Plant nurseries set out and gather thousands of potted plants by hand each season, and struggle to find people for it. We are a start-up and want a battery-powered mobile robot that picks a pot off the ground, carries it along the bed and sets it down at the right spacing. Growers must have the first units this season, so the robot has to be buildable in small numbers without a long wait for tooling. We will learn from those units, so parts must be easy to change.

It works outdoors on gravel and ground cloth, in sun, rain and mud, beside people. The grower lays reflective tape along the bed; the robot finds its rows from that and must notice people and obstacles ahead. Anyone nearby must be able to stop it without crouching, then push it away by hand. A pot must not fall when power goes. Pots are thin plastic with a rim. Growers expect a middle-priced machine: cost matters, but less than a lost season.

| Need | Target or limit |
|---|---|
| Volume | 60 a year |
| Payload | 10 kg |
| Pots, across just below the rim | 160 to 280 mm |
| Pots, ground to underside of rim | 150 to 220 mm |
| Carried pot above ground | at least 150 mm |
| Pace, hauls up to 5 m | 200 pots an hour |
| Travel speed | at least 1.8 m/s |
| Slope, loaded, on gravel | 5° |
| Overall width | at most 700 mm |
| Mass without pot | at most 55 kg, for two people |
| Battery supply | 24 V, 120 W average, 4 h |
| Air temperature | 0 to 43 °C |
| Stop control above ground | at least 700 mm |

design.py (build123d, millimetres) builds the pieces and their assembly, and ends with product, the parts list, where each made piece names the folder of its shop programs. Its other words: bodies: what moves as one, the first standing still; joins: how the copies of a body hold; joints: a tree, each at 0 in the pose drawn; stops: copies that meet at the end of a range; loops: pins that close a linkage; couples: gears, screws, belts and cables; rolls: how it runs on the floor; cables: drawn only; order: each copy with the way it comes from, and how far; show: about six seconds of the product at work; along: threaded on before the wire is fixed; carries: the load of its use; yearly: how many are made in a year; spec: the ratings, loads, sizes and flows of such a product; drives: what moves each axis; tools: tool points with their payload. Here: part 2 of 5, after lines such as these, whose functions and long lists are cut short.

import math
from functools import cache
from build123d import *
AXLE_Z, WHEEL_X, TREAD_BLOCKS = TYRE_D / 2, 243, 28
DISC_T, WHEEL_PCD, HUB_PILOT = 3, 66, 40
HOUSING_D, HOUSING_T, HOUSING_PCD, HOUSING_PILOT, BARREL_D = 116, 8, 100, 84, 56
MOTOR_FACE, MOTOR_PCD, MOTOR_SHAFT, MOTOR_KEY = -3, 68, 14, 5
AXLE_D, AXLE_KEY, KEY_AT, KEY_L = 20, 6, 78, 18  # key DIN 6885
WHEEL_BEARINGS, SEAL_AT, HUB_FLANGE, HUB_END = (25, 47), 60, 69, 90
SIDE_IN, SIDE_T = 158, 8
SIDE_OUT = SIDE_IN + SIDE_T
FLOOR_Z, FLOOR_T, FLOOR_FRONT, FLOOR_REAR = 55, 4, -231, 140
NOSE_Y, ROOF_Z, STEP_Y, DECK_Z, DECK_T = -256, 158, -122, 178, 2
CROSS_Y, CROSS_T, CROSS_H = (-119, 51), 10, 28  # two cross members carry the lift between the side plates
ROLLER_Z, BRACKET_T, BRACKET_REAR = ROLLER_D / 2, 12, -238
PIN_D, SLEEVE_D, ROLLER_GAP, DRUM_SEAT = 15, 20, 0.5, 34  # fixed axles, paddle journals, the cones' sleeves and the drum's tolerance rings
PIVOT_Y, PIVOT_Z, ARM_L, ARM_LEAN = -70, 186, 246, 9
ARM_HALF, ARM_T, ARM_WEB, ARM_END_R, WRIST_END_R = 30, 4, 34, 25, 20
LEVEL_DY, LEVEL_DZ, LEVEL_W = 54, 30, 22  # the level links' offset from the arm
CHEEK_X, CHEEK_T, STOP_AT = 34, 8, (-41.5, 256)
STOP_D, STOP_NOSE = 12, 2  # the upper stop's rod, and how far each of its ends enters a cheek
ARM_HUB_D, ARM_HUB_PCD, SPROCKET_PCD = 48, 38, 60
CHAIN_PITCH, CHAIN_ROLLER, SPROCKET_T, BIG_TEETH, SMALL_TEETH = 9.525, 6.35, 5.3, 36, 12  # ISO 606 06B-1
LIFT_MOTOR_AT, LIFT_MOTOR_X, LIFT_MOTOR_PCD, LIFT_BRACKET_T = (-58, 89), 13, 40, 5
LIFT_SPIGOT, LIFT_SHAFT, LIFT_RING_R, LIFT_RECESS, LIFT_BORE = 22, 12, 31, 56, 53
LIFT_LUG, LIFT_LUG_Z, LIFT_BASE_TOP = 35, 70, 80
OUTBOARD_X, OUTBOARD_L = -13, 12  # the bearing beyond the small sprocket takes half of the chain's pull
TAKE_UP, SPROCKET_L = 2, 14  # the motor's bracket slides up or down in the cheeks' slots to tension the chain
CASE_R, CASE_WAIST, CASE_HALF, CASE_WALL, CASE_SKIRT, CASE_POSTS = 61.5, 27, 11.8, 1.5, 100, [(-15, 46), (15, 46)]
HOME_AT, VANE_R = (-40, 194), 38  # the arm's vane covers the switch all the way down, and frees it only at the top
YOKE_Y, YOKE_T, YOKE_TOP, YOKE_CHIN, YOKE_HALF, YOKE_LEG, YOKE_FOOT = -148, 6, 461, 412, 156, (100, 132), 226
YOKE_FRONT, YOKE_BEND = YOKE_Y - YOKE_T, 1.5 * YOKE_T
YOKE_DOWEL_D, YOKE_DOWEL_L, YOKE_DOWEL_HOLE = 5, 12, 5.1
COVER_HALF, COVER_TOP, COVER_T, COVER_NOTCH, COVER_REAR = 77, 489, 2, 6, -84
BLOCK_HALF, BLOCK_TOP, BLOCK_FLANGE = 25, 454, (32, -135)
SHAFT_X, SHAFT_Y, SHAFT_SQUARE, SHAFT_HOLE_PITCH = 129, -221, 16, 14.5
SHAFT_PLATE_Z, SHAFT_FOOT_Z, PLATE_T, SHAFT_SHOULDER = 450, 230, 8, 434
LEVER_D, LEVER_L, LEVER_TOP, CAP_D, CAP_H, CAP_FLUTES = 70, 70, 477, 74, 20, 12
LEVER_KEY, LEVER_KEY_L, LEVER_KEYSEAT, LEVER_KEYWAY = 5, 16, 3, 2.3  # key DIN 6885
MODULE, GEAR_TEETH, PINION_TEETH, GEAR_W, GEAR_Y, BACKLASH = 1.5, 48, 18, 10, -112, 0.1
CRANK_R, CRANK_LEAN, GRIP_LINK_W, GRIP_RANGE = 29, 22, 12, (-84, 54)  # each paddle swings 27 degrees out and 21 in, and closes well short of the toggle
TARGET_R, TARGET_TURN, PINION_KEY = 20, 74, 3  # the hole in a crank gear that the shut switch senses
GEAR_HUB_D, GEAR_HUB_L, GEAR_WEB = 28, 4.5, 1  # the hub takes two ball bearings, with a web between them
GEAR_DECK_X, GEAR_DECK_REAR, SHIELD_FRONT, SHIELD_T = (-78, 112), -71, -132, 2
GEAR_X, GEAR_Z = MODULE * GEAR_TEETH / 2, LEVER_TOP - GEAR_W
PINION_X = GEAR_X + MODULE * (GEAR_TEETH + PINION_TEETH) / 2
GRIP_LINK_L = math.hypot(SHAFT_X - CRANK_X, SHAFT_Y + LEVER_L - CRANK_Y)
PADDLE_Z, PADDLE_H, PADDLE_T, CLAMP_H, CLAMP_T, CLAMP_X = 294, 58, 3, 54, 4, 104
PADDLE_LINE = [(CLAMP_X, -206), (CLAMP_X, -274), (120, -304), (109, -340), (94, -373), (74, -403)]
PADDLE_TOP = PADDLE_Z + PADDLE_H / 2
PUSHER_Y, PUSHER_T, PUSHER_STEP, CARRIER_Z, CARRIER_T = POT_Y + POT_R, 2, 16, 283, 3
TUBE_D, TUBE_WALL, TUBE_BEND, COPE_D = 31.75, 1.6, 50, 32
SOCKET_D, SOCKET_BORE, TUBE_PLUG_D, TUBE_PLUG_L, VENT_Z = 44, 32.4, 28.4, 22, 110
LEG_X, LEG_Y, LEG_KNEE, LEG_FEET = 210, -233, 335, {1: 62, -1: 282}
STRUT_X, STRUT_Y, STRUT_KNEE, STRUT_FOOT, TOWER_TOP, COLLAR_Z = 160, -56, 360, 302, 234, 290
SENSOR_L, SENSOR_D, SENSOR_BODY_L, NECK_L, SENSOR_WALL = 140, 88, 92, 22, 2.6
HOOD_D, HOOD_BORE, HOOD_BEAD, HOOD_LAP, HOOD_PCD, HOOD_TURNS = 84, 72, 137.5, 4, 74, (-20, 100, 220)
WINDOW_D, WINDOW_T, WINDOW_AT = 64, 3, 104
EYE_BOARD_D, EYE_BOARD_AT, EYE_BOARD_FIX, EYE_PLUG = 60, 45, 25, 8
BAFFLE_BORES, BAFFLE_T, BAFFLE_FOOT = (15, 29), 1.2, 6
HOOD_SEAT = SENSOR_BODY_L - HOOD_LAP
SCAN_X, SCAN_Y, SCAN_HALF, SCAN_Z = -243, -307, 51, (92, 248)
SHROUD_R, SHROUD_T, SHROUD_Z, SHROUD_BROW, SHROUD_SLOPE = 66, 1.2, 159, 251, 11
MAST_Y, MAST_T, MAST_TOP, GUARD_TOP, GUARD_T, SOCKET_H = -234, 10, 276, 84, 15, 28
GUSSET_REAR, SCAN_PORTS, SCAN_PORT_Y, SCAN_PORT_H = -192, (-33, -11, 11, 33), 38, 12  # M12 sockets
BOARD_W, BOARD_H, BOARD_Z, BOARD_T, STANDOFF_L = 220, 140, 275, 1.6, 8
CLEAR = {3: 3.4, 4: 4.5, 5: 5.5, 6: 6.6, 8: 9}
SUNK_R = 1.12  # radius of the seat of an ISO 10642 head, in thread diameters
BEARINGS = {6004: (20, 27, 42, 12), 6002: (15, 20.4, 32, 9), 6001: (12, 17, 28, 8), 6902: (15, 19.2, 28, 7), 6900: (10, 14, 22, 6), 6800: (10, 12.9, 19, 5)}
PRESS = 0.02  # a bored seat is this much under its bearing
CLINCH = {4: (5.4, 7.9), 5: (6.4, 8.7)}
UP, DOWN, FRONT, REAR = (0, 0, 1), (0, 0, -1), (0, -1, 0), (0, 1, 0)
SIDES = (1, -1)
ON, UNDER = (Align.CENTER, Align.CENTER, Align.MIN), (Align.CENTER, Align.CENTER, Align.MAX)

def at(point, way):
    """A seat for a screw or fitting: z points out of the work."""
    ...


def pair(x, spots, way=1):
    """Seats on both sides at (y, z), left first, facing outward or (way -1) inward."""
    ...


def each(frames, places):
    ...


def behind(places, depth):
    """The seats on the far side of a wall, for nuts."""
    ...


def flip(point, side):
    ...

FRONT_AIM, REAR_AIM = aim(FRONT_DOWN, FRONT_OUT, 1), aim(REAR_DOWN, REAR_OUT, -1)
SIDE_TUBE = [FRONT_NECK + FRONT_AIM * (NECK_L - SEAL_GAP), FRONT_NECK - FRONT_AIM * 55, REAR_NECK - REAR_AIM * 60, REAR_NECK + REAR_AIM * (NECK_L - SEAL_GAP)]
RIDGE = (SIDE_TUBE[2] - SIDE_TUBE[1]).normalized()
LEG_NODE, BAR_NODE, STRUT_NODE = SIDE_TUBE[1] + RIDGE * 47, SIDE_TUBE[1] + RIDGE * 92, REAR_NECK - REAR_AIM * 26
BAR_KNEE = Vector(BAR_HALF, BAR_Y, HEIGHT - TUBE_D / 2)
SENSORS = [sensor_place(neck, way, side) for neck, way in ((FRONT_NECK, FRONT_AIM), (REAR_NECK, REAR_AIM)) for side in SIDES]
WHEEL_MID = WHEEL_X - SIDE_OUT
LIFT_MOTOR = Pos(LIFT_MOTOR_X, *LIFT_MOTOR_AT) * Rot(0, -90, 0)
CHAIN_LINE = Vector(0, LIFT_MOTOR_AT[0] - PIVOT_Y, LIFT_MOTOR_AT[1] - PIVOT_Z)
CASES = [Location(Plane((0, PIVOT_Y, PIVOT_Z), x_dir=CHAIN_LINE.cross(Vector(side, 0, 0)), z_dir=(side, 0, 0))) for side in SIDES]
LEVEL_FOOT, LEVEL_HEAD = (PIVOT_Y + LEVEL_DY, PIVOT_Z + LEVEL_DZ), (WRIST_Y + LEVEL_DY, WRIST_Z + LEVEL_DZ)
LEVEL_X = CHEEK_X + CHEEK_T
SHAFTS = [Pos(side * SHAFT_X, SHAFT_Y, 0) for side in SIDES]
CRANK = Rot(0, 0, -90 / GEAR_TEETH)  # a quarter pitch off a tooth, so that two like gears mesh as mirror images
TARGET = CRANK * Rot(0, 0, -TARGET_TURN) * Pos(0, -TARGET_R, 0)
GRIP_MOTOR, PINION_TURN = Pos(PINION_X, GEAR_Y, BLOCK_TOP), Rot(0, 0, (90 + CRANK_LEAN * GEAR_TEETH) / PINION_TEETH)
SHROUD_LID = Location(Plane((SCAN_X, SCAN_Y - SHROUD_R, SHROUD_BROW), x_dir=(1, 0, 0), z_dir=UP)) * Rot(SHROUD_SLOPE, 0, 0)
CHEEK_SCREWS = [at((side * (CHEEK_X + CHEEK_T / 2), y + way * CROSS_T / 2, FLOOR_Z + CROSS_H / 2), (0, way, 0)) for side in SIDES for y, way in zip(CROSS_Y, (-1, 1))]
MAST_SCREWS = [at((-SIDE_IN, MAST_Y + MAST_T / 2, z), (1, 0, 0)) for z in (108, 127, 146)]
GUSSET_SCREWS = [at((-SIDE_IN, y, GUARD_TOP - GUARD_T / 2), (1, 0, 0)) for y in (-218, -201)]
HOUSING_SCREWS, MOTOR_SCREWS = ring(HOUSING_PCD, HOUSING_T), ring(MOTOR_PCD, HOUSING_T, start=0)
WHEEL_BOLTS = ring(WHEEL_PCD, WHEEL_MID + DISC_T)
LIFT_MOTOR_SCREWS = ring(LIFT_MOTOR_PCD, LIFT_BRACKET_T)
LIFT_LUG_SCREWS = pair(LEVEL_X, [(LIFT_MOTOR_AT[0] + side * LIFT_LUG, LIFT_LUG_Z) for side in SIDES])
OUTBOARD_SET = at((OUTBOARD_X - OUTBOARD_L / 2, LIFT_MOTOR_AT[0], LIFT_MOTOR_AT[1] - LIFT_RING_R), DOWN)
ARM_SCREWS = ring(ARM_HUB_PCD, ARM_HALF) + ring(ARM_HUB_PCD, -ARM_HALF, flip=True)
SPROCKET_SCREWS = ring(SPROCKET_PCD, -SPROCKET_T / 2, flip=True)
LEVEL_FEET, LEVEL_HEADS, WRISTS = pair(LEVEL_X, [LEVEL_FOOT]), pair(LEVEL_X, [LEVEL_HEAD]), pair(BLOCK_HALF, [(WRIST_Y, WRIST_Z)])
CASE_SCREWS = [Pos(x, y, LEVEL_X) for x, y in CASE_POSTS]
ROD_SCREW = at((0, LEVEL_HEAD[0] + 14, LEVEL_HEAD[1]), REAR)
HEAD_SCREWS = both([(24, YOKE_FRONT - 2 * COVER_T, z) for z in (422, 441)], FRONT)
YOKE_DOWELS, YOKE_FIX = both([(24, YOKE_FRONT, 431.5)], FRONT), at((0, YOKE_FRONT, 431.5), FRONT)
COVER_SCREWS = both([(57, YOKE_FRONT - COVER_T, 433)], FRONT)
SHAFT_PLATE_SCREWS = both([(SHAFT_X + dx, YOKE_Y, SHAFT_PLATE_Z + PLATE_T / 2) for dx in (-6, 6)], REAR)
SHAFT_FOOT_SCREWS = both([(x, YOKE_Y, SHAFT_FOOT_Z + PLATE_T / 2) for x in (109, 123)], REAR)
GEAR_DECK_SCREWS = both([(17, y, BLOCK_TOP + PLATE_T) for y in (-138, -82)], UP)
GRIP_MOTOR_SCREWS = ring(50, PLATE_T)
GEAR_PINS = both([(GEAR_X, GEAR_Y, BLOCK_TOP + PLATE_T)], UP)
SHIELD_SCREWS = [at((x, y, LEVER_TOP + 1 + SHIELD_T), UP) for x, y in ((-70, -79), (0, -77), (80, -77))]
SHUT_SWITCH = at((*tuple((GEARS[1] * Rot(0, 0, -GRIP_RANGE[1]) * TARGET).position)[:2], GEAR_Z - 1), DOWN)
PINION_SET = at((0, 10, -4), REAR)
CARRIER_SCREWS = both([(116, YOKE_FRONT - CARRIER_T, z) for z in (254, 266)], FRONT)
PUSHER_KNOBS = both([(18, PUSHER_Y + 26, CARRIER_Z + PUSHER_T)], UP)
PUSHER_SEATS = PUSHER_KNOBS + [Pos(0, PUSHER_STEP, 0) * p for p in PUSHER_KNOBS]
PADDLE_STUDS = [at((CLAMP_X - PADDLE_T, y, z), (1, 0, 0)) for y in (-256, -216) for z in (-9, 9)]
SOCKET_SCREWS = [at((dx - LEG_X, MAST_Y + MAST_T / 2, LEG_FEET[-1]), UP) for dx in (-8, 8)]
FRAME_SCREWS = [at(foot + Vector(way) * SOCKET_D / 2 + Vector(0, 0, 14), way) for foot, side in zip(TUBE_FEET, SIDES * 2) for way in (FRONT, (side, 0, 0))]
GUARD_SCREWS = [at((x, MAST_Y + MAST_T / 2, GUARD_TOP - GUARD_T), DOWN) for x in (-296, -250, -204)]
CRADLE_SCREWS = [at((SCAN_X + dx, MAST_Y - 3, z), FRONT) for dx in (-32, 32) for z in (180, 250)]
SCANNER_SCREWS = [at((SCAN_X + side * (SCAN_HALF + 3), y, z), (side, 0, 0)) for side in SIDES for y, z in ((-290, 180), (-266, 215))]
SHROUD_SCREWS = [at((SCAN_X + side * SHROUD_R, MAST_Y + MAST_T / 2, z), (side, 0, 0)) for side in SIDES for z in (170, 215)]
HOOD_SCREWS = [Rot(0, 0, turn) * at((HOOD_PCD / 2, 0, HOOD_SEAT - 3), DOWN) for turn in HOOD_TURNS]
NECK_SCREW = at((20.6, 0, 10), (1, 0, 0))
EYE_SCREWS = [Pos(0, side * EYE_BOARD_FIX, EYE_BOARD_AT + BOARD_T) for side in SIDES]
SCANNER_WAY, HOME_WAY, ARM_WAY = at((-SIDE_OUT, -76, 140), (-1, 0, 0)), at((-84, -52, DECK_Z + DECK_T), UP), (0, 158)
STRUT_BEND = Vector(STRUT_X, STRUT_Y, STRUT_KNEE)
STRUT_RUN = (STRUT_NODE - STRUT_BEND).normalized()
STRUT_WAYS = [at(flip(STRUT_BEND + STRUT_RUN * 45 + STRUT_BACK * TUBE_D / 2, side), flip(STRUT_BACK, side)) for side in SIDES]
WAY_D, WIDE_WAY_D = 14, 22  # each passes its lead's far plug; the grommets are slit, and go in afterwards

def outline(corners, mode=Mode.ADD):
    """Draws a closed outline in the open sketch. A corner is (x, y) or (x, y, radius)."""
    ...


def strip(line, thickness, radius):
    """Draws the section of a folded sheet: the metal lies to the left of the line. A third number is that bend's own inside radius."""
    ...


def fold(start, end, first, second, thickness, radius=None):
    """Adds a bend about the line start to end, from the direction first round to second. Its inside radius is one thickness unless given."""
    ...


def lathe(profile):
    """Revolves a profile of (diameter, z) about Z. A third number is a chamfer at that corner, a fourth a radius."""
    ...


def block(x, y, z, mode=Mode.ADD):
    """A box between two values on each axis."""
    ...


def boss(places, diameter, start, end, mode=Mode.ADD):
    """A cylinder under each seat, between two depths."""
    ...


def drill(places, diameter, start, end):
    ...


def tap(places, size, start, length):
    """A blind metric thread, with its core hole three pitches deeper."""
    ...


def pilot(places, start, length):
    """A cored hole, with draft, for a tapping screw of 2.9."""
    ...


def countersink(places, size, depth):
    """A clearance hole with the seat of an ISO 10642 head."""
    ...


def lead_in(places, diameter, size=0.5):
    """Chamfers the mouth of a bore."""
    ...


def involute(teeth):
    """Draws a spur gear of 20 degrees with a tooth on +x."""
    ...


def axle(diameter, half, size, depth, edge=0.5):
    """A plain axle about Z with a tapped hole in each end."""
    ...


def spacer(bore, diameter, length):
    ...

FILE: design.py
# ---------------------------------------------------------------- wheel drives

def make_wheel_housing():
    seat, width, end = BEARINGS[6004][2] - PRESS, BEARINGS[6004][3], SEAL_AT + 7
    inner, outer = WHEEL_BEARINGS[0] + width, WHEEL_BEARINGS[1]
    with BuildPart() as part:
        lathe([(seat, MOTOR_FACE, 0.5), (HOUSING_PILOT, MOTOR_FACE, 0.5), (HOUSING_PILOT, 0), (HOUSING_D, 0, 0.5), (HOUSING_D, HOUSING_T, 0.5), (BARREL_D, HOUSING_T, 1),
               (BARREL_D, end, 1), (seat, end, 1), (seat, outer), (36, outer), (36, inner), (seat, inner)])
        drill(HOUSING_SCREWS, CLEAR[6], 0, HOUSING_T)
        drill(MOTOR_SCREWS, CLEAR[5], 0, HOUSING_T - MOTOR_FACE)
    return part.part


def make_wheel_axle():
    socket, shoulder, end = BEARINGS[6004][1], WHEEL_BEARINGS[0], HUB_END - 1
    with BuildPart() as part:
        lathe([(MOTOR_SHAFT, 1, 0.5), (socket, 1, 0.5), (socket, shoulder, 0.3), (AXLE_D, shoulder), (AXLE_D, end, 1), (0, end), (0, 24), (MOTOR_SHAFT, 24)])
        block((0, MOTOR_SHAFT / 2 + 2.3), (-MOTOR_KEY / 2, MOTOR_KEY / 2), (1, 19), Mode.SUBTRACT)
        with BuildSketch(Plane.YZ.offset(AXLE_D / 2 - 3.5)):
            with Locations((0, KEY_AT)):
                SlotOverall(KEY_L, AXLE_KEY, rotation=90)
        extrude(amount=4, mode=Mode.SUBTRACT)
        tap([at((0, 0, end), UP)], 8, 0, 18)
    return part.part


def make_wheel_spacer():
    return spacer(AXLE_D + 0.2, 26, WHEEL_BEARINGS[1] - WHEEL_BEARINGS[0] - BEARINGS[6004][3])


def make_wheel_hub():
    with BuildPart() as part:
        lathe([(AXLE_D + 0.02, SEAL_AT, 0.5), (30, SEAL_AT, 0.5), (30, HUB_FLANGE), (84, HUB_FLANGE, 0.5), (84, WHEEL_MID, 0.5), (HUB_PILOT, WHEEL_MID),
               (HUB_PILOT, HUB_END, 1), (AXLE_D + 0.02, HUB_END, 0.5)])
        block((0, AXLE_D / 2 + 2.8), (-AXLE_KEY / 2, AXLE_KEY / 2), (SEAL_AT, HUB_END), Mode.SUBTRACT)
        drill(WHEEL_BOLTS, 6, DISC_T, DISC_T + WHEEL_MID - HUB_FLANGE)
    return part.part


# ---------------------------------------------------------------- lift

def make_lift_cheek():
    (my, mz), arch, front, rear = LIFT_MOTOR_AT, 28, CROSS_Y[0] + CROSS_T / 2, CROSS_Y[1] - CROSS_T / 2
    face = lambda spots: pair(LEVEL_X, spots)[:len(spots)]
    with BuildPart() as part:
        with BuildSketch(Plane.YZ.offset(CHEEK_X)):
            outline([(front, FLOOR_Z, 2), (rear, FLOOR_Z, 2), (rear, 165, 20), (2, 200, 20), (0, 228, 20), (-20, 270, 12), (-52, 270, 12), (-94, 224, 20), (-94, 96, 6), (front, FLOOR_Z + CROSS_H, 6)])
            with Locations((0, AXLE_Z)):
                Circle(35, mode=Mode.SUBTRACT)
            with Locations((my, mz + TAKE_UP - 20)):
                SlotCenterToCenter(40, 2 * arch, rotation=90, mode=Mode.SUBTRACT)
            with Locations(*[(p.position.Y, p.position.Z) for p in LIFT_LUG_SCREWS[:2]]):
                SlotCenterToCenter(2 * TAKE_UP, CLEAR[6], rotation=90, mode=Mode.SUBTRACT)
        extrude(amount=CHEEK_T)
        drill(face([(PIVOT_Y, PIVOT_Z)]), PIN_D + 0.02, 0, CHEEK_T)
        drill(face([LEVEL_FOOT, HOME_AT]), 8, 0, CHEEK_T)
        countersink(face([STOP_AT]) + pair(CHEEK_X, [STOP_AT], -1)[:1], 5, CHEEK_T)
        drill(each(CASES[:1], CASE_SCREWS), CLEAR[3], 0, CHEEK_T)
        tap(CHEEK_SCREWS[:2], 5, CROSS_T, 12)
    return part.part


def make_lift_motor_bracket():
    """It bridges the cheeks, with the gearbox on one side of the chain and the outboard bearing on the other."""
    (my, mz), wall, foot = LIFT_MOTOR_AT, LIFT_MOTOR_X - LIFT_BRACKET_T, LIFT_MOTOR_AT[1] - LIFT_RING_R
    left, right = ([place] for place in pair(CHEEK_X, [LIFT_MOTOR_AT]))
    with BuildPart() as part:
        with BuildSketch(Plane.YZ):
            half = [(LIFT_LUG + 7, foot, 2), (LIFT_LUG + 7, LIFT_BASE_TOP, 2), (LIFT_RING_R, LIFT_BASE_TOP, mz - LIFT_BASE_TOP), (LIFT_RING_R, mz + LIFT_RING_R, LIFT_RING_R)]
            outline([(my + side * y, *rest) for side in SIDES for y, *rest in half[::side]])
        extrude(amount=CHEEK_X, both=True)
        drill(left, LIFT_RECESS, 0, CHEEK_X - LIFT_MOTOR_X)
        drill(left, LIFT_SPIGOT + 0.04, 0, CHEEK_X - wall)
        drill(right, LIFT_RECESS, 0, CHEEK_X + OUTBOARD_X - OUTBOARD_L)
        drill(right, LIFT_BORE, 0, CHEEK_X + wall)
        block((OUTBOARD_X, wall), (my - 50, my + 50), (LIFT_BASE_TOP, mz + LIFT_RING_R), Mode.SUBTRACT)  # way of the chain
        countersink(each([LIFT_MOTOR], LIFT_MOTOR_SCREWS), 5, LIFT_BRACKET_T)
        tap(LIFT_LUG_SCREWS, 6, CHEEK_T, 13)
        drill([OUTBOARD_SET], 5, 0, 7)
    return part.part


def make_bearing_carrier():
    seat, width, fit, end = BEARINGS[6001][2] - PRESS, BEARINGS[6001][3], LIFT_BORE - 0.06, OUTBOARD_L + 3
    with BuildPart() as part:
        lathe([(seat, 0, 0.5), (fit, 0, 1), (fit, OUTBOARD_L), (LIFT_RECESS - 1, OUTBOARD_L), (LIFT_RECESS - 1, end, 0.5), (24, end), (24, width), (seat, width)])
    return part.part


def make_chain_case():
    """One half, drawn about the arm's pivot with y toward the motor. It is open below, where the motor's bracket comes in."""
    lean, motor = math.asin((pitch_radius(BIG_TEETH) - pitch_radius(SMALL_TEETH)) / CHAIN_LINE.length), CHAIN_LINE.length
    with BuildPart() as part:
        for wall, mode in ((0, Mode.ADD), (CASE_WALL, Mode.SUBTRACT)):
            radius, waist = CASE_R - wall, CASE_WAIST - wall
            shoulder, hip = radius * (1 + math.sin(lean)) / math.cos(lean), (radius - waist * math.cos(lean)) / math.sin(lean)
            with BuildSketch():
                outline([(-shoulder, -radius, radius), (shoulder, -radius, radius), (waist, hip), (waist, CASE_SKIRT), (-waist, CASE_SKIRT), (-waist, hip)])
            extrude(amount=CASE_HALF - wall, mode=mode)
        drill([Pos(0, motor, CASE_HALF)], 2 * (LIFT_RING_R + TAKE_UP + 1), 0, CASE_HALF + 1 + LIFT_BRACKET_T - LIFT_MOTOR_X)
        drill([Pos(0, 0, CASE_HALF)], ARM_HUB_D + 2, 0, CASE_WALL)
        boss(CASE_SCREWS, 8, CHEEK_T, LEVEL_X - CASE_HALF)
        drill(CASE_SCREWS, 2.3, CHEEK_T, CHEEK_T + 12)
    return part.part


def make_arm():
    inner, heel, web = ARM_HALF - ARM_T, 2 * ARM_T - ARM_WEB, (56, ARM_L - 30)
    with BuildPart() as part:
        with BuildSketch(Plane.XY.offset(web[0])):
            strip([(-ARM_HALF, heel + 2), (-ARM_HALF, -ARM_WEB), (ARM_HALF, -ARM_WEB), (ARM_HALF, heel + 2)], ARM_T, ARM_T)
        extrude(amount=web[1] - web[0])
        for x in (inner, -ARM_HALF):
            with BuildSketch(Plane.YZ.offset(x)):
                tip = ARM_L + WRIST_END_R
                outline([(-ARM_END_R, -VANE_R, ARM_END_R), (VANE_R, -VANE_R, VANE_R - 2), (VANE_R, 0, 2), (ARM_END_R, 0, 2), (ARM_END_R, web[1]), (WRIST_END_R - 1, tip, WRIST_END_R),
                         (1 - WRIST_END_R, tip, WRIST_END_R), (-ARM_END_R, web[1])])
            extrude(amount=ARM_T)
        drill(pair(ARM_HALF, [(0, 0)]), 21, 0, ARM_T)
        drill(pair(ARM_HALF, [(0, ARM_L)]), 12, 0, ARM_T)
        drill(pair(ARM_HALF, [ARM_WAY]), WIDE_WAY_D, 0, ARM_T)
        drill(each([Rot(0, 90, 0)], ARM_SCREWS), CLEAR[5], 0, ARM_T)
    return part.part


def make_arm_hub():
    half, seat, width, face = ARM_HALF - ARM_T, BEARINGS[6902][2] - PRESS, BEARINGS[6902][3], SPROCKET_T / 2
    with BuildPart() as part:
        lathe([(seat, -half, 0.5), (ARM_HUB_D, -half, 0.5), (ARM_HUB_D, face), (72, face, 0.5), (72, face + 7, 0.5), (ARM_HUB_D, face + 7), (ARM_HUB_D, half, 0.5),
               (seat, half, 0.5), (seat, half - width), (24, half - width), (24, width - half), (seat, width - half)])
        tap(ARM_SCREWS, 5, ARM_T, 10)
        drill(SPROCKET_SCREWS, 5, SPROCKET_T, SPROCKET_T + 7)
    return part.part


def make_arm_axle():
    return axle(PIN_D, LEVEL_X - 0.5, 6, 16)


def make_hub_spacer():
    return spacer(PIN_D + 0.2, 19, 2 * (ARM_HALF - ARM_T - BEARINGS[6902][3]))


def make_arm_spacer():
    return spacer(PIN_D + 0.2, 19, CHEEK_X - ARM_HALF + ARM_T)


def make_stop_rod():
    """Its ends are cones of 90 degrees, which seat in the countersinks on the cheeks' inner faces."""
    return axle(STOP_D, CHEEK_X + STOP_NOSE, 5, 12, edge=STOP_D / 2 - SUNK_R * 5 + STOP_NOSE)


def make_level_rod():
    return axle(16, LEVEL_X, 8, 12)


def link(length, width, bore):
    with BuildPart() as part:
        with BuildSketch():
            with Locations((length / 2, 0)):
                SlotCenterToCenter(length, width)
        extrude(amount=ARM_T)
        drill([Pos(x, 0, ARM_T) for x in (0, length)], bore, 0, ARM_T)
    return part.part


def make_level_link():
    return link(ARM_L, LEVEL_W, 12)


# ---------------------------------------------------------------- gripper head

def make_head_block():
    rear, ear = LEVEL_HEAD[0] + 14, LEVEL_HEAD[1] + 12
    with BuildPart() as part:
        with BuildSketch(Plane.XY.offset(YOKE_CHIN)):
            half = [(BLOCK_FLANGE[0], YOKE_Y), BLOCK_FLANGE, (BLOCK_HALF, BLOCK_FLANGE[1]), (BLOCK_HALF, rear)]
            outline(half + [(-x, y) for x, y in half[::-1]])
        extrude(amount=ear - YOKE_CHIN)
        block((-BLOCK_FLANGE[0], BLOCK_FLANGE[0]), (YOKE_Y, rear - 28), (BLOCK_TOP, ear), Mode.SUBTRACT)
        with BuildSketch(Plane.XY.offset(BLOCK_TOP - 32)):
            with Locations((0, -103)):
                RectangleRounded(19, 52, 7)
        extrude(amount=32, mode=Mode.SUBTRACT)
        drill(pair(BLOCK_HALF, [LEVEL_HEAD])[:1], 16.05, 0, 2 * BLOCK_HALF)
        tap(WRISTS, 8, 0, 10)
        tap(HEAD_SCREWS, 5, YOKE_T + 2 * COVER_T, 10)
        tap([YOKE_FIX], 5, YOKE_T, 12)
        drill(YOKE_DOWELS, YOKE_DOWEL_D - 0.03, YOKE_T, YOKE_DOWEL_L + 3)
        tap(GEAR_DECK_SCREWS, 4, PLATE_T, 10)
        drill([ROD_SCREW], 6, 0, 10)
    return part.part


def make_yoke():
    edge, inner, (leg_in, leg_out), wing = YOKE_HALF - YOKE_T - YOKE_BEND, YOKE_HALF - YOKE_T, YOKE_LEG, (YOKE_CHIN + 2, SHAFT_PLATE_Z)
    with BuildPart() as part:
        with BuildSketch(Plane.XZ.offset(-YOKE_Y)):
            half = [(leg_in, YOKE_CHIN, 18), (leg_in, YOKE_FOOT, 3), (leg_out, YOKE_FOOT, 3), (leg_out, wing[0], 8), (edge, wing[0]), (edge, YOKE_TOP, 2), (SHAFT_X - 22, YOKE_TOP, 2), (SHAFT_X - 30, BLOCK_TOP, 2)]
            outline(half + [(-x, *rest) for x, *rest in half[::-1]])
        extrude(amount=YOKE_T)
        for side in SIDES:
            fold((side * edge, YOKE_FRONT - YOKE_BEND, wing[0]), (side * edge, YOKE_FRONT - YOKE_BEND, wing[1]), REAR, (side, 0, 0), YOKE_T, YOKE_BEND)
            with BuildSketch(Plane.YZ.offset(side * inner)):
                outline([(YOKE_FRONT - YOKE_BEND, wing[0]), (YOKE_FRONT - YOKE_BEND, wing[1]), (SHAFT_Y - 14, wing[1], 2), (SHAFT_Y - 14, wing[0], 20)])
            extrude(amount=side * YOKE_T)
        drill(HEAD_SCREWS, CLEAR[5], 2 * COVER_T, 2 * COVER_T + YOKE_T)
        drill(YOKE_DOWELS, YOKE_DOWEL_HOLE, 0, YOKE_T)
        countersink([YOKE_FIX], 5, YOKE_T)
        drill(COVER_SCREWS, 5, COVER_T, COVER_T + YOKE_T)
        drill(CARRIER_SCREWS, 4, CARRIER_T, CARRIER_T + YOKE_T)
        drill(SHAFT_PLATE_SCREWS + SHAFT_FOOT_SCREWS, CLEAR[5], 0, YOKE_T)
    return part.part


def make_head_cover():
    front = YOKE_FRONT - COVER_T
    with BuildPart() as part:
        with BuildSketch(Plane.YZ):
            strip([(COVER_REAR, COVER_TOP), (front, COVER_TOP), (front, YOKE_CHIN)], COVER_T, COVER_T)
        extrude(amount=COVER_HALF - COVER_NOTCH, both=True)
        block((-COVER_HALF, COVER_HALF), (front, YOKE_FRONT), (YOKE_CHIN, COVER_TOP - COVER_NOTCH))
        drill(HEAD_SCREWS, CLEAR[5], COVER_T, 2 * COVER_T)
        drill(COVER_SCREWS, CLEAR[5], 0, COVER_T)
    return part.part


def make_clamp_plate():
    with BuildPart() as part:
        with BuildSketch(Plane.XZ.offset(COVER_T - YOKE_FRONT)):
            outline([(-32, YOKE_CHIN, 1), (32, YOKE_CHIN, 1), (32, 447, 1), (-32, 447, 1)])
        extrude(amount=COVER_T)
        drill(HEAD_SCREWS, CLEAR[5], 0, COVER_T)
    return part.part


def make_gear_deck():
    right, left = GEAR_DECK_X
    with BuildPart() as part:
        with BuildSketch(Plane.XY.offset(BLOCK_TOP)):
            outline([(right, YOKE_Y + 3, 8), (left, YOKE_Y + 3, 8), (left, GEAR_DECK_REAR, 26), (right, GEAR_DECK_REAR, 8)])
        extrude(amount=PLATE_T)
        drill(GEAR_PINS, 8, 0, PLATE_T)
        drill(behind([SHUT_SWITCH], 0), 8, 0, GEAR_Z - BLOCK_TOP)
        drill(SHIELD_SCREWS, 3, 0, SHIELD_SCREWS[0].position.Z - BLOCK_TOP)
        drill([GRIP_MOTOR * Pos(0, 0, PLATE_T)], 32, 0, PLATE_T)
        countersink(GEAR_DECK_SCREWS + each([GRIP_MOTOR], GRIP_MOTOR_SCREWS), 4, PLATE_T)
    return part.part


def make_gear_shield():
    """It shuts in the pinion and the gears' rims; the cranks and links swing in its window, under the head cover."""
    base, top, right, left = BLOCK_TOP + PLATE_T, SHIELD_SCREWS[0].position.Z, GEAR_DECK_X[0], PINION_X + 20
    with BuildPart() as part:
        for wall, mode in ((0, Mode.ADD), (SHIELD_T, Mode.SUBTRACT)):
            with BuildSketch(Plane.XY.offset(base)):
                outline([(right + wall, SHIELD_FRONT + wall, 3 - wall), (left - wall, SHIELD_FRONT + wall, 18 - wall), (left - wall, GEAR_DECK_REAR - wall, 22 - wall), (right + wall, GEAR_DECK_REAR - wall, 8 - wall)])
            extrude(amount=top - base - wall, mode=mode)
        with BuildSketch(Plane.XY.offset(base)):
            half = [(71, SHIELD_FRONT), (71, SHIELD_FRONT + 4), (58, GEAR_Y - 6, 6), (58, GEAR_Y + 20, 10)]
            outline(half + [(-x, *rest) for x, *rest in half[::-1]])
        extrude(amount=top - base, mode=Mode.SUBTRACT)
        boss(SHIELD_SCREWS, 9, 0, top - base)
        drill(SHIELD_SCREWS, CLEAR[3], 0, top - base)
    return part.part


def crank_blank():
    tip, seat, web = MODULE * (GEAR_TEETH + 2), BEARINGS[6900][2] - PRESS / 2, BEARINGS[6900][3] - GEAR_HUB_L
    with BuildPart() as part:
        lathe([(seat, -GEAR_HUB_L, 0.3), (GEAR_HUB_D, -GEAR_HUB_L, 0.3), (GEAR_HUB_D, 0), (tip, 0), (tip, GEAR_W), (seat, GEAR_W, 0.3),
               (seat, web + GEAR_WEB), (19, web + GEAR_WEB), (19, web), (seat, web)])
    return part.part


def make_crank_gear():
    with BuildPart() as part:
        with BuildSketch():
            involute(GEAR_TEETH)
        extrude(amount=GEAR_W)
        Cylinder(GEAR_HUB_D / 2, GEAR_HUB_L, align=UNDER)
        add(crank_blank(), mode=Mode.INTERSECT)
        drill([CRANK * Pos(0, -CRANK_R, GEAR_W)], 5, 0, GEAR_W)
        drill([TARGET * Pos(0, 0, GEAR_W)], 10, 0, GEAR_W)
    return part.part


def pinion_blank():
    with BuildPart() as part:
        tip = MODULE * (PINION_TEETH + 2)
        lathe([(10.02, -8, 0.3), (20, -8, 0.3), (20, 0), (tip, 0), (tip, GEAR_W), (10.02, GEAR_W, 0.3)])
    return part.part


def make_grip_pinion():
    with BuildPart() as part:
        with BuildSketch():
            involute(PINION_TEETH)
        extrude(amount=GEAR_W)
        Cylinder(10, 8, align=UNDER)
        add(pinion_blank(), mode=Mode.INTERSECT)
        block((0, 6.4), (-PINION_KEY / 2, PINION_KEY / 2), (-8, GEAR_W), Mode.SUBTRACT)  # keyway DIN 6885
        drill([PINION_SET], 4, 0, 7)
    return part.part


def make_grip_link():
    return link(GRIP_LINK_L, GRIP_LINK_W, 8)


def make_shaft_plate():
    reach, seat, width = YOKE_FRONT - SHAFT_Y, BEARINGS[6902][2] - PRESS, BEARINGS[6902][3]
    top = [Pos(0, 0, SHAFT_PLATE_Z + PLATE_T)]
    with BuildPart() as part:
        with BuildSketch(Plane.XY.offset(SHAFT_PLATE_Z)):
            outline([(-31, -31, 31), (31, -31, 31), (31, reach - 20, 10), (17, reach, 1), (-17, reach, 1), (-31, reach - 20, 10)])
        extrude(amount=PLATE_T)
        drill(top, 24, 0, PLATE_T)
        drill(top, seat, 0, width)
        lead_in(top, seat)
        tap([SHAFTS[0].inverse() * p for p in SHAFT_PLATE_SCREWS[:2]], 5, YOKE_T, 14)
    return part.part


def make_shaft_foot():
    with BuildPart() as part:
        with BuildSketch(Plane.XY.offset(SHAFT_FOOT_Z)):
            outline([(YOKE_LEG[0], YOKE_FRONT, 1), (YOKE_LEG[0], SHAFT_Y - 17, 16), (SHAFT_X + 19, SHAFT_Y - 17, 16), (YOKE_LEG[1], YOKE_FRONT, 1)])
        extrude(amount=PLATE_T)
        drill([Pos(SHAFT_X, SHAFT_Y, SHAFT_FOOT_Z + PLATE_T)], BEARINGS[6800][2] + 0.04, 0, PLATE_T)
        tap(SHAFT_FOOT_SCREWS[:2], 5, YOKE_T, 14)
    return part.part


def make_paddle_shaft():
    heel, end = SHAFT_FOOT_Z + PLATE_T + 1, LEVER_TOP - 1
    with BuildPart() as part:
        lathe([(0, SHAFT_FOOT_Z + 1), (10.01, SHAFT_FOOT_Z + 1, 0.5), (10.01, heel - 2), (12.5, heel - 2), (12.5, heel), (0, heel)])
        block((-SHAFT_SQUARE / 2, SHAFT_SQUARE / 2), (-SHAFT_SQUARE / 2, SHAFT_SQUARE / 2), (heel, SHAFT_SHOULDER))
        lathe([(0, SHAFT_SHOULDER), (PIN_D, SHAFT_SHOULDER), (PIN_D, end, 0.5), (0, end)])
        drill([at((0, -SHAFT_SQUARE / 2, PADDLE_Z + k * SHAFT_HOLE_PITCH), FRONT) for k in range(-1, 7)], 6.2, 0, SHAFT_SQUARE)
        with BuildSketch(Plane.YZ.offset(PIN_D / 2 - LEVER_KEYSEAT)):
            with Locations((0, GEAR_Z)):
                SlotOverall(LEVER_KEY_L, LEVER_KEY, rotation=90)
        extrude(amount=LEVER_KEYSEAT, mode=Mode.SUBTRACT)
        tap([at((0, 0, end), UP)], 6, 0, 14)
    return part.part


def make_shaft_collar():
    return spacer(PIN_D + 0.2, 19, SHAFT_PLATE_Z + 1 - SHAFT_SHOULDER)


def make_lever_hub():
    base = SHAFT_PLATE_Z + PLATE_T + 1
    with BuildPart() as part:
        with BuildSketch(Plane.XY.offset(base)):
            Circle(LEVER_D / 2)
        extrude(amount=LEVER_TOP - base)
        with BuildSketch(Plane.XY.offset(GEAR_Z)) as lever:
            Circle(LEVER_D / 2)
            with Locations((0, LEVER_L / 2)):
                SlotCenterToCenter(LEVER_L, 18, rotation=90)
            fillet([v for v in lever.vertices() if 30 < v.Y < LEVER_D / 2], 8)
        extrude(amount=GEAR_W)
        drill([Pos(0, 0, LEVER_TOP)], PIN_D + 0.02, 0, LEVER_TOP - base)
        lead_in([at((0, 0, base), DOWN)], PIN_D + 0.02)
        block((0, PIN_D / 2 + LEVER_KEYWAY), (-LEVER_KEY / 2, LEVER_KEY / 2), (base, LEVER_TOP), Mode.SUBTRACT)
        drill([Pos(0, LEVER_L, LEVER_TOP)], 5, 0, GEAR_W)
    return part.part


def make_shaft_cap():
    with BuildPart() as part:
        with BuildSketch():
            Circle(CAP_D / 2)
            with PolarLocations(CAP_D / 2 + 11.5, CAP_FLUTES):
                Circle(14, mode=Mode.SUBTRACT)
        extrude(amount=CAP_H)
        drill([Pos(0, 0, CAP_H)], CLEAR[6], 0, CAP_H)
        drill([Pos(0, 0, CAP_H)], 11, 0, 7)
    return part.part


def make_paddle():
    """Drawn about its mid height, so that the right paddle is the left one turned over."""
    with BuildPart() as part:
        with BuildSketch():
            strip(PADDLE_LINE[::-1], PADDLE_T, PADDLE_T)
        extrude(amount=PADDLE_H / 2, both=True)
        tip = part.edges().filter_by(lambda e: abs(e.length - PADDLE_T) < 1e-6).group_by(Axis.Y)[0]
        fillet(tip, 6)
        drill(behind(PADDLE_STUDS, 0), 4, 0, PADDLE_T)
    return part.part


def make_paddle_clamp():
    half, (rear, front), heel = CLAMP_H / 2, (PADDLE_LINE[0][1] + 3, -266), CLAMP_X + 2 * CLAMP_T
    with BuildPart() as part:
        block((CLAMP_X, CLAMP_X + CLAMP_T), (front, rear), (2 * CLAMP_T - half, half - 2 * CLAMP_T))
        for up in SIDES:
            fold((heel, front, up * (half - 2 * CLAMP_T)), (heel, rear, up * (half - 2 * CLAMP_T)), (-1, 0, 0), (0, 0, up), CLAMP_T)
            with BuildSketch(Plane.XY.offset(up * half)):
                outline([(heel, front), (heel + 14, front, 4), (SHAFT_X + 18, SHAFT_Y - 16, 14), (SHAFT_X + 18, rear, 14), (heel, rear)])
                with Locations((SHAFT_X, SHAFT_Y)):
                    Rectangle(SHAFT_SQUARE + 0.3, SHAFT_SQUARE + 0.3, mode=Mode.SUBTRACT)
            extrude(amount=-up * CLAMP_T)
        drill(behind(PADDLE_STUDS, -PADDLE_T), CLEAR[4], 0, CLAMP_T)
    return part.part


def make_clamp_block():
    half = CLAMP_H / 2 - CLAMP_T - 0.2
    with BuildPart() as part:
        block((-14, 14), (-21, 14), (-half, half))
        Box(SHAFT_SQUARE + 0.2, SHAFT_SQUARE + 0.2, 2 * half, mode=Mode.SUBTRACT)
        drill([at((0, -21, 0), FRONT)], 8, 0, 14)
    return part.part


def make_slide_bush():
    with BuildPart() as part:
        lathe([(0, 0), (26, 0, 0.5), (26, 16, 0.5), (0, 16)])
        Box(SHAFT_SQUARE + 0.2, SHAFT_SQUARE + 0.2, 16, align=ON, mode=Mode.SUBTRACT)
        drill([at((13, 0, 8), (1, 0, 0))], 4, 0, 6)
    return part.part


def make_pusher_carrier():
    edge = PUSHER_Y + PUSHER_STEP + PUSHER_T
    with BuildPart() as part:
        with BuildSketch(Plane.YZ):
            strip([(YOKE_FRONT, 246), (YOKE_FRONT, CARRIER_Z), (edge, CARRIER_Z)], CARRIER_T, CARRIER_T)
        extrude(amount=126, both=True)
        for side in SIDES:
            with BuildSketch(Plane.XY.offset(CARRIER_Z)):
                outline([(side * 34, PUSHER_Y), (side * 34, edge), (side * 80, YOKE_FRONT - 20), (side * 130, YOKE_FRONT - 20), (side * 130, PUSHER_Y)])
            extrude(amount=-CARRIER_T, mode=Mode.SUBTRACT)
        drill(CARRIER_SCREWS, CLEAR[4], 0, CARRIER_T)
        drill(PUSHER_SEATS, CLINCH[5][0], PUSHER_T, PUSHER_T + CARRIER_T)
    return part.part

def make_pusher_bar():
    """It stands forward for 1 and 2 gallon pots; its second place is one step further back."""
    foot, wing = CARRIER_Z + 2 * PUSHER_T, math.radians(26)
    knee, radius = 32 + 110 * math.tan(wing / 2), 108
    tip = (knee + 34 * math.cos(wing), PUSHER_Y - 34 * math.sin(wing))
    with BuildPart() as part:
        with BuildSketch(Plane.XY.offset(foot)):
            strip([(-tip[0], tip[1]), (-knee, PUSHER_Y), (knee, PUSHER_Y), tip], PUSHER_T, radius)
        extrude(amount=PADDLE_TOP - foot)
        heel = PUSHER_Y + 2 * PUSHER_T
        fold((-28, heel, foot), (28, heel, foot), FRONT, DOWN, PUSHER_T)
        with BuildSketch(Plane.XY.offset(CARRIER_Z)):
            outline([(-28, heel), (28, heel), (28, heel + 30, 5), (-28, heel + 30, 5)])
        extrude(amount=PUSHER_T)
        drill(PUSHER_KNOBS, CLEAR[5], 0, PUSHER_T)
    return part.part


# ---------------------------------------------------------------- tube frame

def short_of(node, knee):
    """A coped tube is cut off 6 short of the other tube's axis."""
    return node + (knee - node).normalized() * 6


def side_tube_path(side):
    return [flip(p, side) for p in SIDE_TUBE]


def top_bar_path():
    end = short_of(BAR_NODE, BAR_KNEE)
    return [flip(end, -1), flip(BAR_KNEE, -1), BAR_KNEE, end]


def leg_path(side):
    knee = Vector(LEG_X, LEG_Y, LEG_KNEE)
    return [flip(p, side) for p in (Vector(LEG_X, LEG_Y, LEG_FEET[side]), knee, short_of(LEG_NODE, knee))]


def strut_path(side):
    return [flip(p, side) for p in (Vector(STRUT_X, STRUT_Y, STRUT_FOOT), STRUT_BEND, short_of(STRUT_NODE, STRUT_BEND))]


def cope(node, way, side):
    """Seat, diameter and depth of the hole saw's cut along the side tube."""
    return at(flip(node - way * 45, side), flip(-way, side)), COPE_D, 90


def side_tube_holes(side):
    toward = (REAR_AIM * STRUT_RUN.dot(REAR_AIM) - STRUT_RUN).normalized()
    necks = [(sensor * NECK_SCREW * Pos(0, 0, TUBE_D / 2 - NECK_SCREW.position.X), 3.4, 6) for sensor in SENSORS[side < 0::2]]
    return necks + [(at(flip(STRUT_NODE + toward * TUBE_D / 2, side), flip(toward, side)), 16, 9)]  # cable way


def top_bar_holes():
    return [cope(BAR_NODE, RIDGE, side) for side in SIDES]


def leg_holes(side):
    vent = [(at((LEG_X, LEG_Y - TUBE_D / 2, VENT_Z), FRONT), 4, 6)]
    return [cope(LEG_NODE, RIDGE, side)] + vent * (side > 0)


def strut_holes(side):
    return [cope(STRUT_NODE, REAR_AIM, side), (STRUT_WAYS[side < 0], WAY_D, 8)]  # the last is a cable way


def tube(path, holes):
    with BuildPart() as part:
        with BuildLine() as line:
            FilletPolyline(*path, radius=TUBE_BEND)
        with BuildSketch(Plane(path[0], z_dir=path[1] - path[0])):
            Circle(TUBE_D / 2)
            Circle(TUBE_D / 2 - TUBE_WALL, mode=Mode.SUBTRACT)
        sweep(path=line.wire())
        for seat, diameter, depth in holes:
            drill([seat], diameter, -1, depth)
    return part.part


def make_left_side_tube():
    return tube(side_tube_path(1), side_tube_holes(1))


def make_right_side_tube():
    return tube(side_tube_path(-1), side_tube_holes(-1))


def make_top_bar():
    return tube(top_bar_path(), top_bar_holes())


def make_left_leg():
    return tube(leg_path(1), leg_holes(1))


def make_right_leg():
    return tube(leg_path(-1), leg_holes(-1))


def make_left_strut():
    return tube(strut_path(1), strut_holes(1))


def make_right_strut():
    return tube(strut_path(-1), strut_holes(-1))


def make_tube_plug():
    """It backs the tube's thin wall where the socket's set screws bite."""
    with BuildPart() as part:
        lathe([(20, 0), (TUBE_PLUG_D, 0), (TUBE_PLUG_D, TUBE_PLUG_L, 1), (20, TUBE_PLUG_L)])
    return part.part


# ---------------------------------------------------------------- boundary sensors, drawn along the line of sight

def sensor_skin(wall):
    """The body's outside less a wall, as a solid, with the three channels of the hood's screws."""
    less, start = 2 * wall, NECK_L + wall if wall else 0
    neck = [(39.6, start)] if wall else [(39, 0, 0, 1.5), (40.4, 20.4, 0, 12)]
    with BuildPart() as part:
        lathe([(0, start), *neck, (SENSOR_D - 5 - less, 45 + 0.5 * wall, 0, 26 - wall), (SENSOR_D - 0.8 - less, 68, 0, 60 - wall), (SENSOR_D - less, SENSOR_BODY_L), (0, SENSOR_BODY_L)])
        with BuildSketch(Plane.XY.offset(HOOD_SEAT if wall else HOOD_SEAT - 3)) as floor:
            with Locations((HOOD_PCD / 2 + 10, 0)):
                SlotCenterToCenter(20, 6.8 + less)
        channel = extrude(floor.sketch, -60, taper=-0.6, mode=Mode.PRIVATE)
        with Locations(*[Rot(0, 0, turn) for turn in HOOD_TURNS]):
            add(channel, mode=Mode.SUBTRACT)
    return part.part


def make_sensor_body():  # its rim laps over the hood and sheds rain; the silicone in that lap and under the screw heads isn't drawn
    with BuildPart() as part:
        add(sensor_skin(0))
        with BuildSketch(Plane(NECK_SCREW)):
            RectangleRounded(14, 12, 2)
        extrude(amount=-3.5, taper=-4)
        with Locations(*[seat * Pos(0, 0, -BOARD_T) for seat in EYE_SCREWS]):
            seats = Cone(3.3, 3, 18, align=UNDER, mode=Mode.PRIVATE)
        add(sensor_skin(SENSOR_WALL) - seats, mode=Mode.SUBTRACT)
        Cone(TUBE_D / 2 + 0.32, TUBE_D / 2 + 0.1, NECK_L, align=ON, mode=Mode.SUBTRACT)
        drill([Pos(0, 0, NECK_L + SENSOR_WALL)], 26, 0, SENSOR_WALL)
        drill([NECK_SCREW], 4.6, 0, 6)
        pilot(EYE_SCREWS, BOARD_T, 12)
        drill(HOOD_SCREWS, 3.4, 0, 3)
    return part.part


def make_sensor_hood():
    """Two walls: the barrel outside, and inside it the cone that carries the window."""
    spigot, lip, gutter = SENSOR_D - 2 * SENSOR_WALL - 0.4, WINDOW_AT + WINDOW_T, SENSOR_L - 3
    with BuildPart() as part:
        lathe([(spigot - 2.7, HOOD_SEAT), (spigot - 0.1, HOOD_SEAT), (spigot, SENSOR_BODY_L), (HOOD_D, SENSOR_BODY_L), (HOOD_D + 1, HOOD_BEAD - 2), (HOOD_D + 3.6, HOOD_BEAD - 0.6), (HOOD_D + 3.7, HOOD_BEAD),
               (HOOD_D + 3.4, SENSOR_L, 0, 2.4), (HOOD_BORE, SENSOR_L, 0, 2.5), (WINDOW_D - 3, lip + 2), (WINDOW_D - 3.4, lip), (WINDOW_D + 0.2, lip), (WINDOW_D + 0.4, WINDOW_AT - 1),
               (WINDOW_D + 3.2, WINDOW_AT - 1), (WINDOW_D + 3.6, lip + 5), (HOOD_BORE + 2.6, gutter), (spigot - 3.9, gutter)])
        with BuildSketch(Plane.XY.offset(HOOD_SEAT)) as seat:
            with Locations((HOOD_PCD / 2, 0)):
                Rectangle(7.4, 4.9)
        rib = extrude(seat.sketch, gutter - HOOD_SEAT, taper=-0.55, mode=Mode.PRIVATE)  # takes a screw
        rib -= Pos(0, 0, lip) * Cone(WINDOW_D / 2 - 0.8, HOOD_BORE / 2 + 1, SENSOR_L - lip, align=ON, mode=Mode.PRIVATE)
        with BuildSketch(Plane.XY.offset(HOOD_BEAD - 12)) as flute:
            with Locations((HOOD_D / 2 + 2.2, 0)):
                Circle(3)
        groove = extrude(flute.sketch, SENSOR_BODY_L + 12 - HOOD_BEAD, taper=-0.6, mode=Mode.PRIVATE)
        with Locations(*[Rot(0, 0, turn) for turn in HOOD_TURNS]):
            add(rib)
            add(groove, mode=Mode.SUBTRACT)
        pilot(HOOD_SCREWS, 3, 14)
    return part.part


def make_bayonet_ring():
    """It takes the leaf shroud of a front sensor."""
    rim = SENSOR_BODY_L
    with BuildPart() as part:
        lathe([(SENSOR_D + 0.2, 74, 0.5), (104, 74, 0, 1.5), (104, 78, 0, 1.5), (96, 78), (95, rim + 4, 0, 1.5), (HOOD_D + 2, rim + 4), (HOOD_D + 2, rim), (SENSOR_D + 1.6, rim), (SENSOR_D + 1.6, rim - 4), (SENSOR_D + 0.2, rim - 5)])
        with Locations((0, 0, 89)):
            with PolarLocations(48.5, 3, start_angle=15):
                Box(5, 20, 5)
            with PolarLocations(48.5, 3, start_angle=75):
                Box(5, 4, 12)
    return part.part


def make_sensor_window():
    with BuildPart() as part:
        Cylinder(WINDOW_D / 2, WINDOW_T, align=ON)
    return part.part


def make_sensor_baffle():
    """Its cone keeps the LEDs' light off the photodiodes. Its upright wall gives each diode one side of the view, so that their difference changes sign over the tape."""
    (foot, mouth), length = BAFFLE_BORES, WINDOW_AT - EYE_BOARD_AT - BOARD_T - 0.4
    pads = [Pos(0, side * EYE_BOARD_FIX, BAFFLE_FOOT) for side in SIDES]
    with BuildPart() as part:
        lathe([(foot, 0), (foot + 2 * BAFFLE_T, 0), (mouth + 2 * BAFFLE_T, length), (mouth, length)])
        with BuildSketch(Plane.XZ):
            outline([(side * (d + BAFFLE_T) / 2, z) for side in SIDES for d, z in ((foot, 0), (mouth, length))[::side]])
        extrude(amount=BAFFLE_T / 2, both=True)
        for side in SIDES:
            block((-2.5, 2.5), (side * (foot / 2 + 1), side * EYE_BOARD_FIX), (BAFFLE_FOOT / 2, BAFFLE_FOOT))
        boss(pads, 7, 0, BAFFLE_FOOT)
        drill(pads, 3.2, 0, BAFFLE_FOOT)
    return part.part


def make_sensor_board():
    with BuildPart() as part:
        Cylinder(EYE_BOARD_D / 2, BOARD_T, align=ON)
        drill([Pos(0, side * EYE_BOARD_FIX, BOARD_T) for side in SIDES], 3.2, 0, BOARD_T)
    return part.part


# ---------------------------------------------------------------- scanner mount

def make_scanner_plate():
    outer, inner = SCAN_X - SHROUD_R + SHROUD_T, SCAN_X + SHROUD_R - SHROUD_T
    with BuildPart() as part:
        with BuildSketch(Plane.XZ.offset(-MAST_Y)):
            outline([(outer, GUARD_TOP, 3), (-SIDE_OUT, GUARD_TOP, 2), (-SIDE_OUT, ROOF_Z - 2, 2), (inner, ROOF_Z - 2, 4), (inner, MAST_TOP, 2), (outer, MAST_TOP, 8)])
            with Locations((SCAN_X, 215)):
                RectangleRounded(36, 76, 12, mode=Mode.SUBTRACT)
            with Locations((SCAN_X - 4, 134)):
                RectangleRounded(84, 40, 12, mode=Mode.SUBTRACT)
        extrude(amount=-MAST_T)
        tap(MAST_SCREWS, 5, SIDE_T, 14)
        tap(GUARD_SCREWS, 5, GUARD_T, 12)
        tap(SOCKET_SCREWS, 5, LEG_FEET[-1] - MAST_TOP, 12)
        tap(SHROUD_SCREWS, 4, SHROUD_T, 10)
        drill(CRADLE_SCREWS, 5, 3, 3 + MAST_T)
    return part.part


def make_leg_socket():
    top = MAST_TOP + SOCKET_H
    with BuildPart() as part:
        with BuildSketch(Plane.XY.offset(MAST_TOP)):
            with Locations((-LEG_X, LEG_Y)):
                RegularPolygon(SOCKET_D / 2, 8, major_radius=False, rotation=22.5)
        extrude(amount=SOCKET_H)
        mouth = [at((-LEG_X, LEG_Y, top), UP)]
        drill(mouth, SOCKET_BORE, 0, top - LEG_FEET[-1])
        lead_in(mouth, SOCKET_BORE, 1)
        countersink(SOCKET_SCREWS, 5, LEG_FEET[-1] - MAST_TOP)
        drill(FRAME_SCREWS[2:4], 6, 0, 10)
    return part.part


def make_scanner_cradle():
    t, edge, (low, high) = 3, SCAN_HALF - 3, (166, 262)
    with BuildPart() as part:
        with BuildSketch(Plane.XZ.offset(-MAST_Y)):
            with Locations((SCAN_X, (low + high) / 2)):
                Rectangle(2 * edge, high - low)
                RectangleRounded(36, 60, 12, mode=Mode.SUBTRACT)
            with Locations(*[(p.position.X, p.position.Z) for p in CRADLE_SCREWS]):
                SlotCenterToCenter(4, CLEAR[5], rotation=90, mode=Mode.SUBTRACT)  # the slots level the scan plane
        extrude(amount=t)
        for side in SIDES:
            fold((SCAN_X + side * edge, MAST_Y - 2 * t, low), (SCAN_X + side * edge, MAST_Y - 2 * t, high), REAR, (side, 0, 0), t)
            with BuildSketch(Plane.YZ.offset(SCAN_X + side * SCAN_HALF)):
                outline([(MAST_Y - 2 * t, low), (MAST_Y - 2 * t, high), (MAST_Y - 22, high, 4), (-302, 186, 8), (-302, low, 6)])
            extrude(amount=side * t)
        drill(SCANNER_SCREWS, CLEAR[5], 0, t)
    return part.part


def make_scanner_cover():
    rear = MAST_Y + MAST_T + 3
    with BuildPart() as part:
        with BuildSketch(Plane.XY.offset(SHROUD_Z)):
            for radius, mode in ((SHROUD_R, Mode.ADD), (SHROUD_R - SHROUD_T, Mode.SUBTRACT)):
                with Locations((SCAN_X, SCAN_Y + 100)):
                    SlotCenterToCenter(200, 2 * radius, rotation=90, mode=mode)
        extrude(amount=160)
        split(bisect_by=Plane.XZ.offset(-rear), keep=Keep.TOP)
        split(bisect_by=Plane(SHROUD_LID), keep=Keep.BOTTOM)
        drill(SHROUD_SCREWS, CLEAR[4], 0, SHROUD_T)
    return part.part


def make_scanner_lid():
    """Its notch for the frame's socket and the scanner's two plugs is open to the rear, so the cover slides on past them."""
    slant = 1 / math.cos(math.radians(SHROUD_SLOPE))
    end, notch, bay = ((y - SCAN_Y + SHROUD_R) * slant for y in (MAST_Y + MAST_T + 3, LEG_Y - SOCKET_D / 2 - 1, SCAN_Y + SCAN_PORT_Y - 10))
    near, far = SCAN_PORTS[2] - 10, SCAN_PORTS[3] + 10
    with BuildPart() as part:
        with BuildSketch():
            with Locations((0, SHROUD_R * slant)):
                Ellipse(SHROUD_R, SHROUD_R * slant)
            outline([(-SHROUD_R, SHROUD_R * slant), (SHROUD_R, SHROUD_R * slant), (SHROUD_R, end), (-SHROUD_R, end, 2)])
            outline([(near, end), (near, bay, 10), (far, bay, 10), (far, notch, 4), (SHROUD_R, notch), (SHROUD_R, end)], Mode.SUBTRACT)
        extrude(amount=SHROUD_T)
    return part.part


def make_scanner_guard():
    """Its tail is a gusset, which takes a blow from ahead straight into the side plate."""
    rear, inner, outer = MAST_Y + MAST_T, -SIDE_OUT - BRACKET_T - 1, SCAN_X - SHROUD_R - 2
    radius = inner - SCAN_X
    with BuildPart() as part:
        with BuildSketch(Plane.XY.offset(GUARD_TOP)):
            gusset = [(inner - 5, BRACKET_REAR + 2, 2), (-SIDE_OUT, BRACKET_REAR + 2, 1), (-SIDE_OUT, GUSSET_REAR, 1), (inner - 11, GUSSET_REAR, 10), (SCAN_X, rear + 4, 20)]
            outline([(outer, SCAN_Y - SHROUD_R - 2, radius + 2), (inner, SCAN_Y - SHROUD_R - 2, radius + 2), (inner, -264, 6), (inner - 5, -257, 6), *gusset, (outer, rear + 4, 8)])
        extrude(amount=-GUARD_T)
        drill(GUARD_SCREWS, CLEAR[5], 0, GUARD_T)
        tap(GUSSET_SCREWS, 6, SIDE_T, 19)
    return part.part
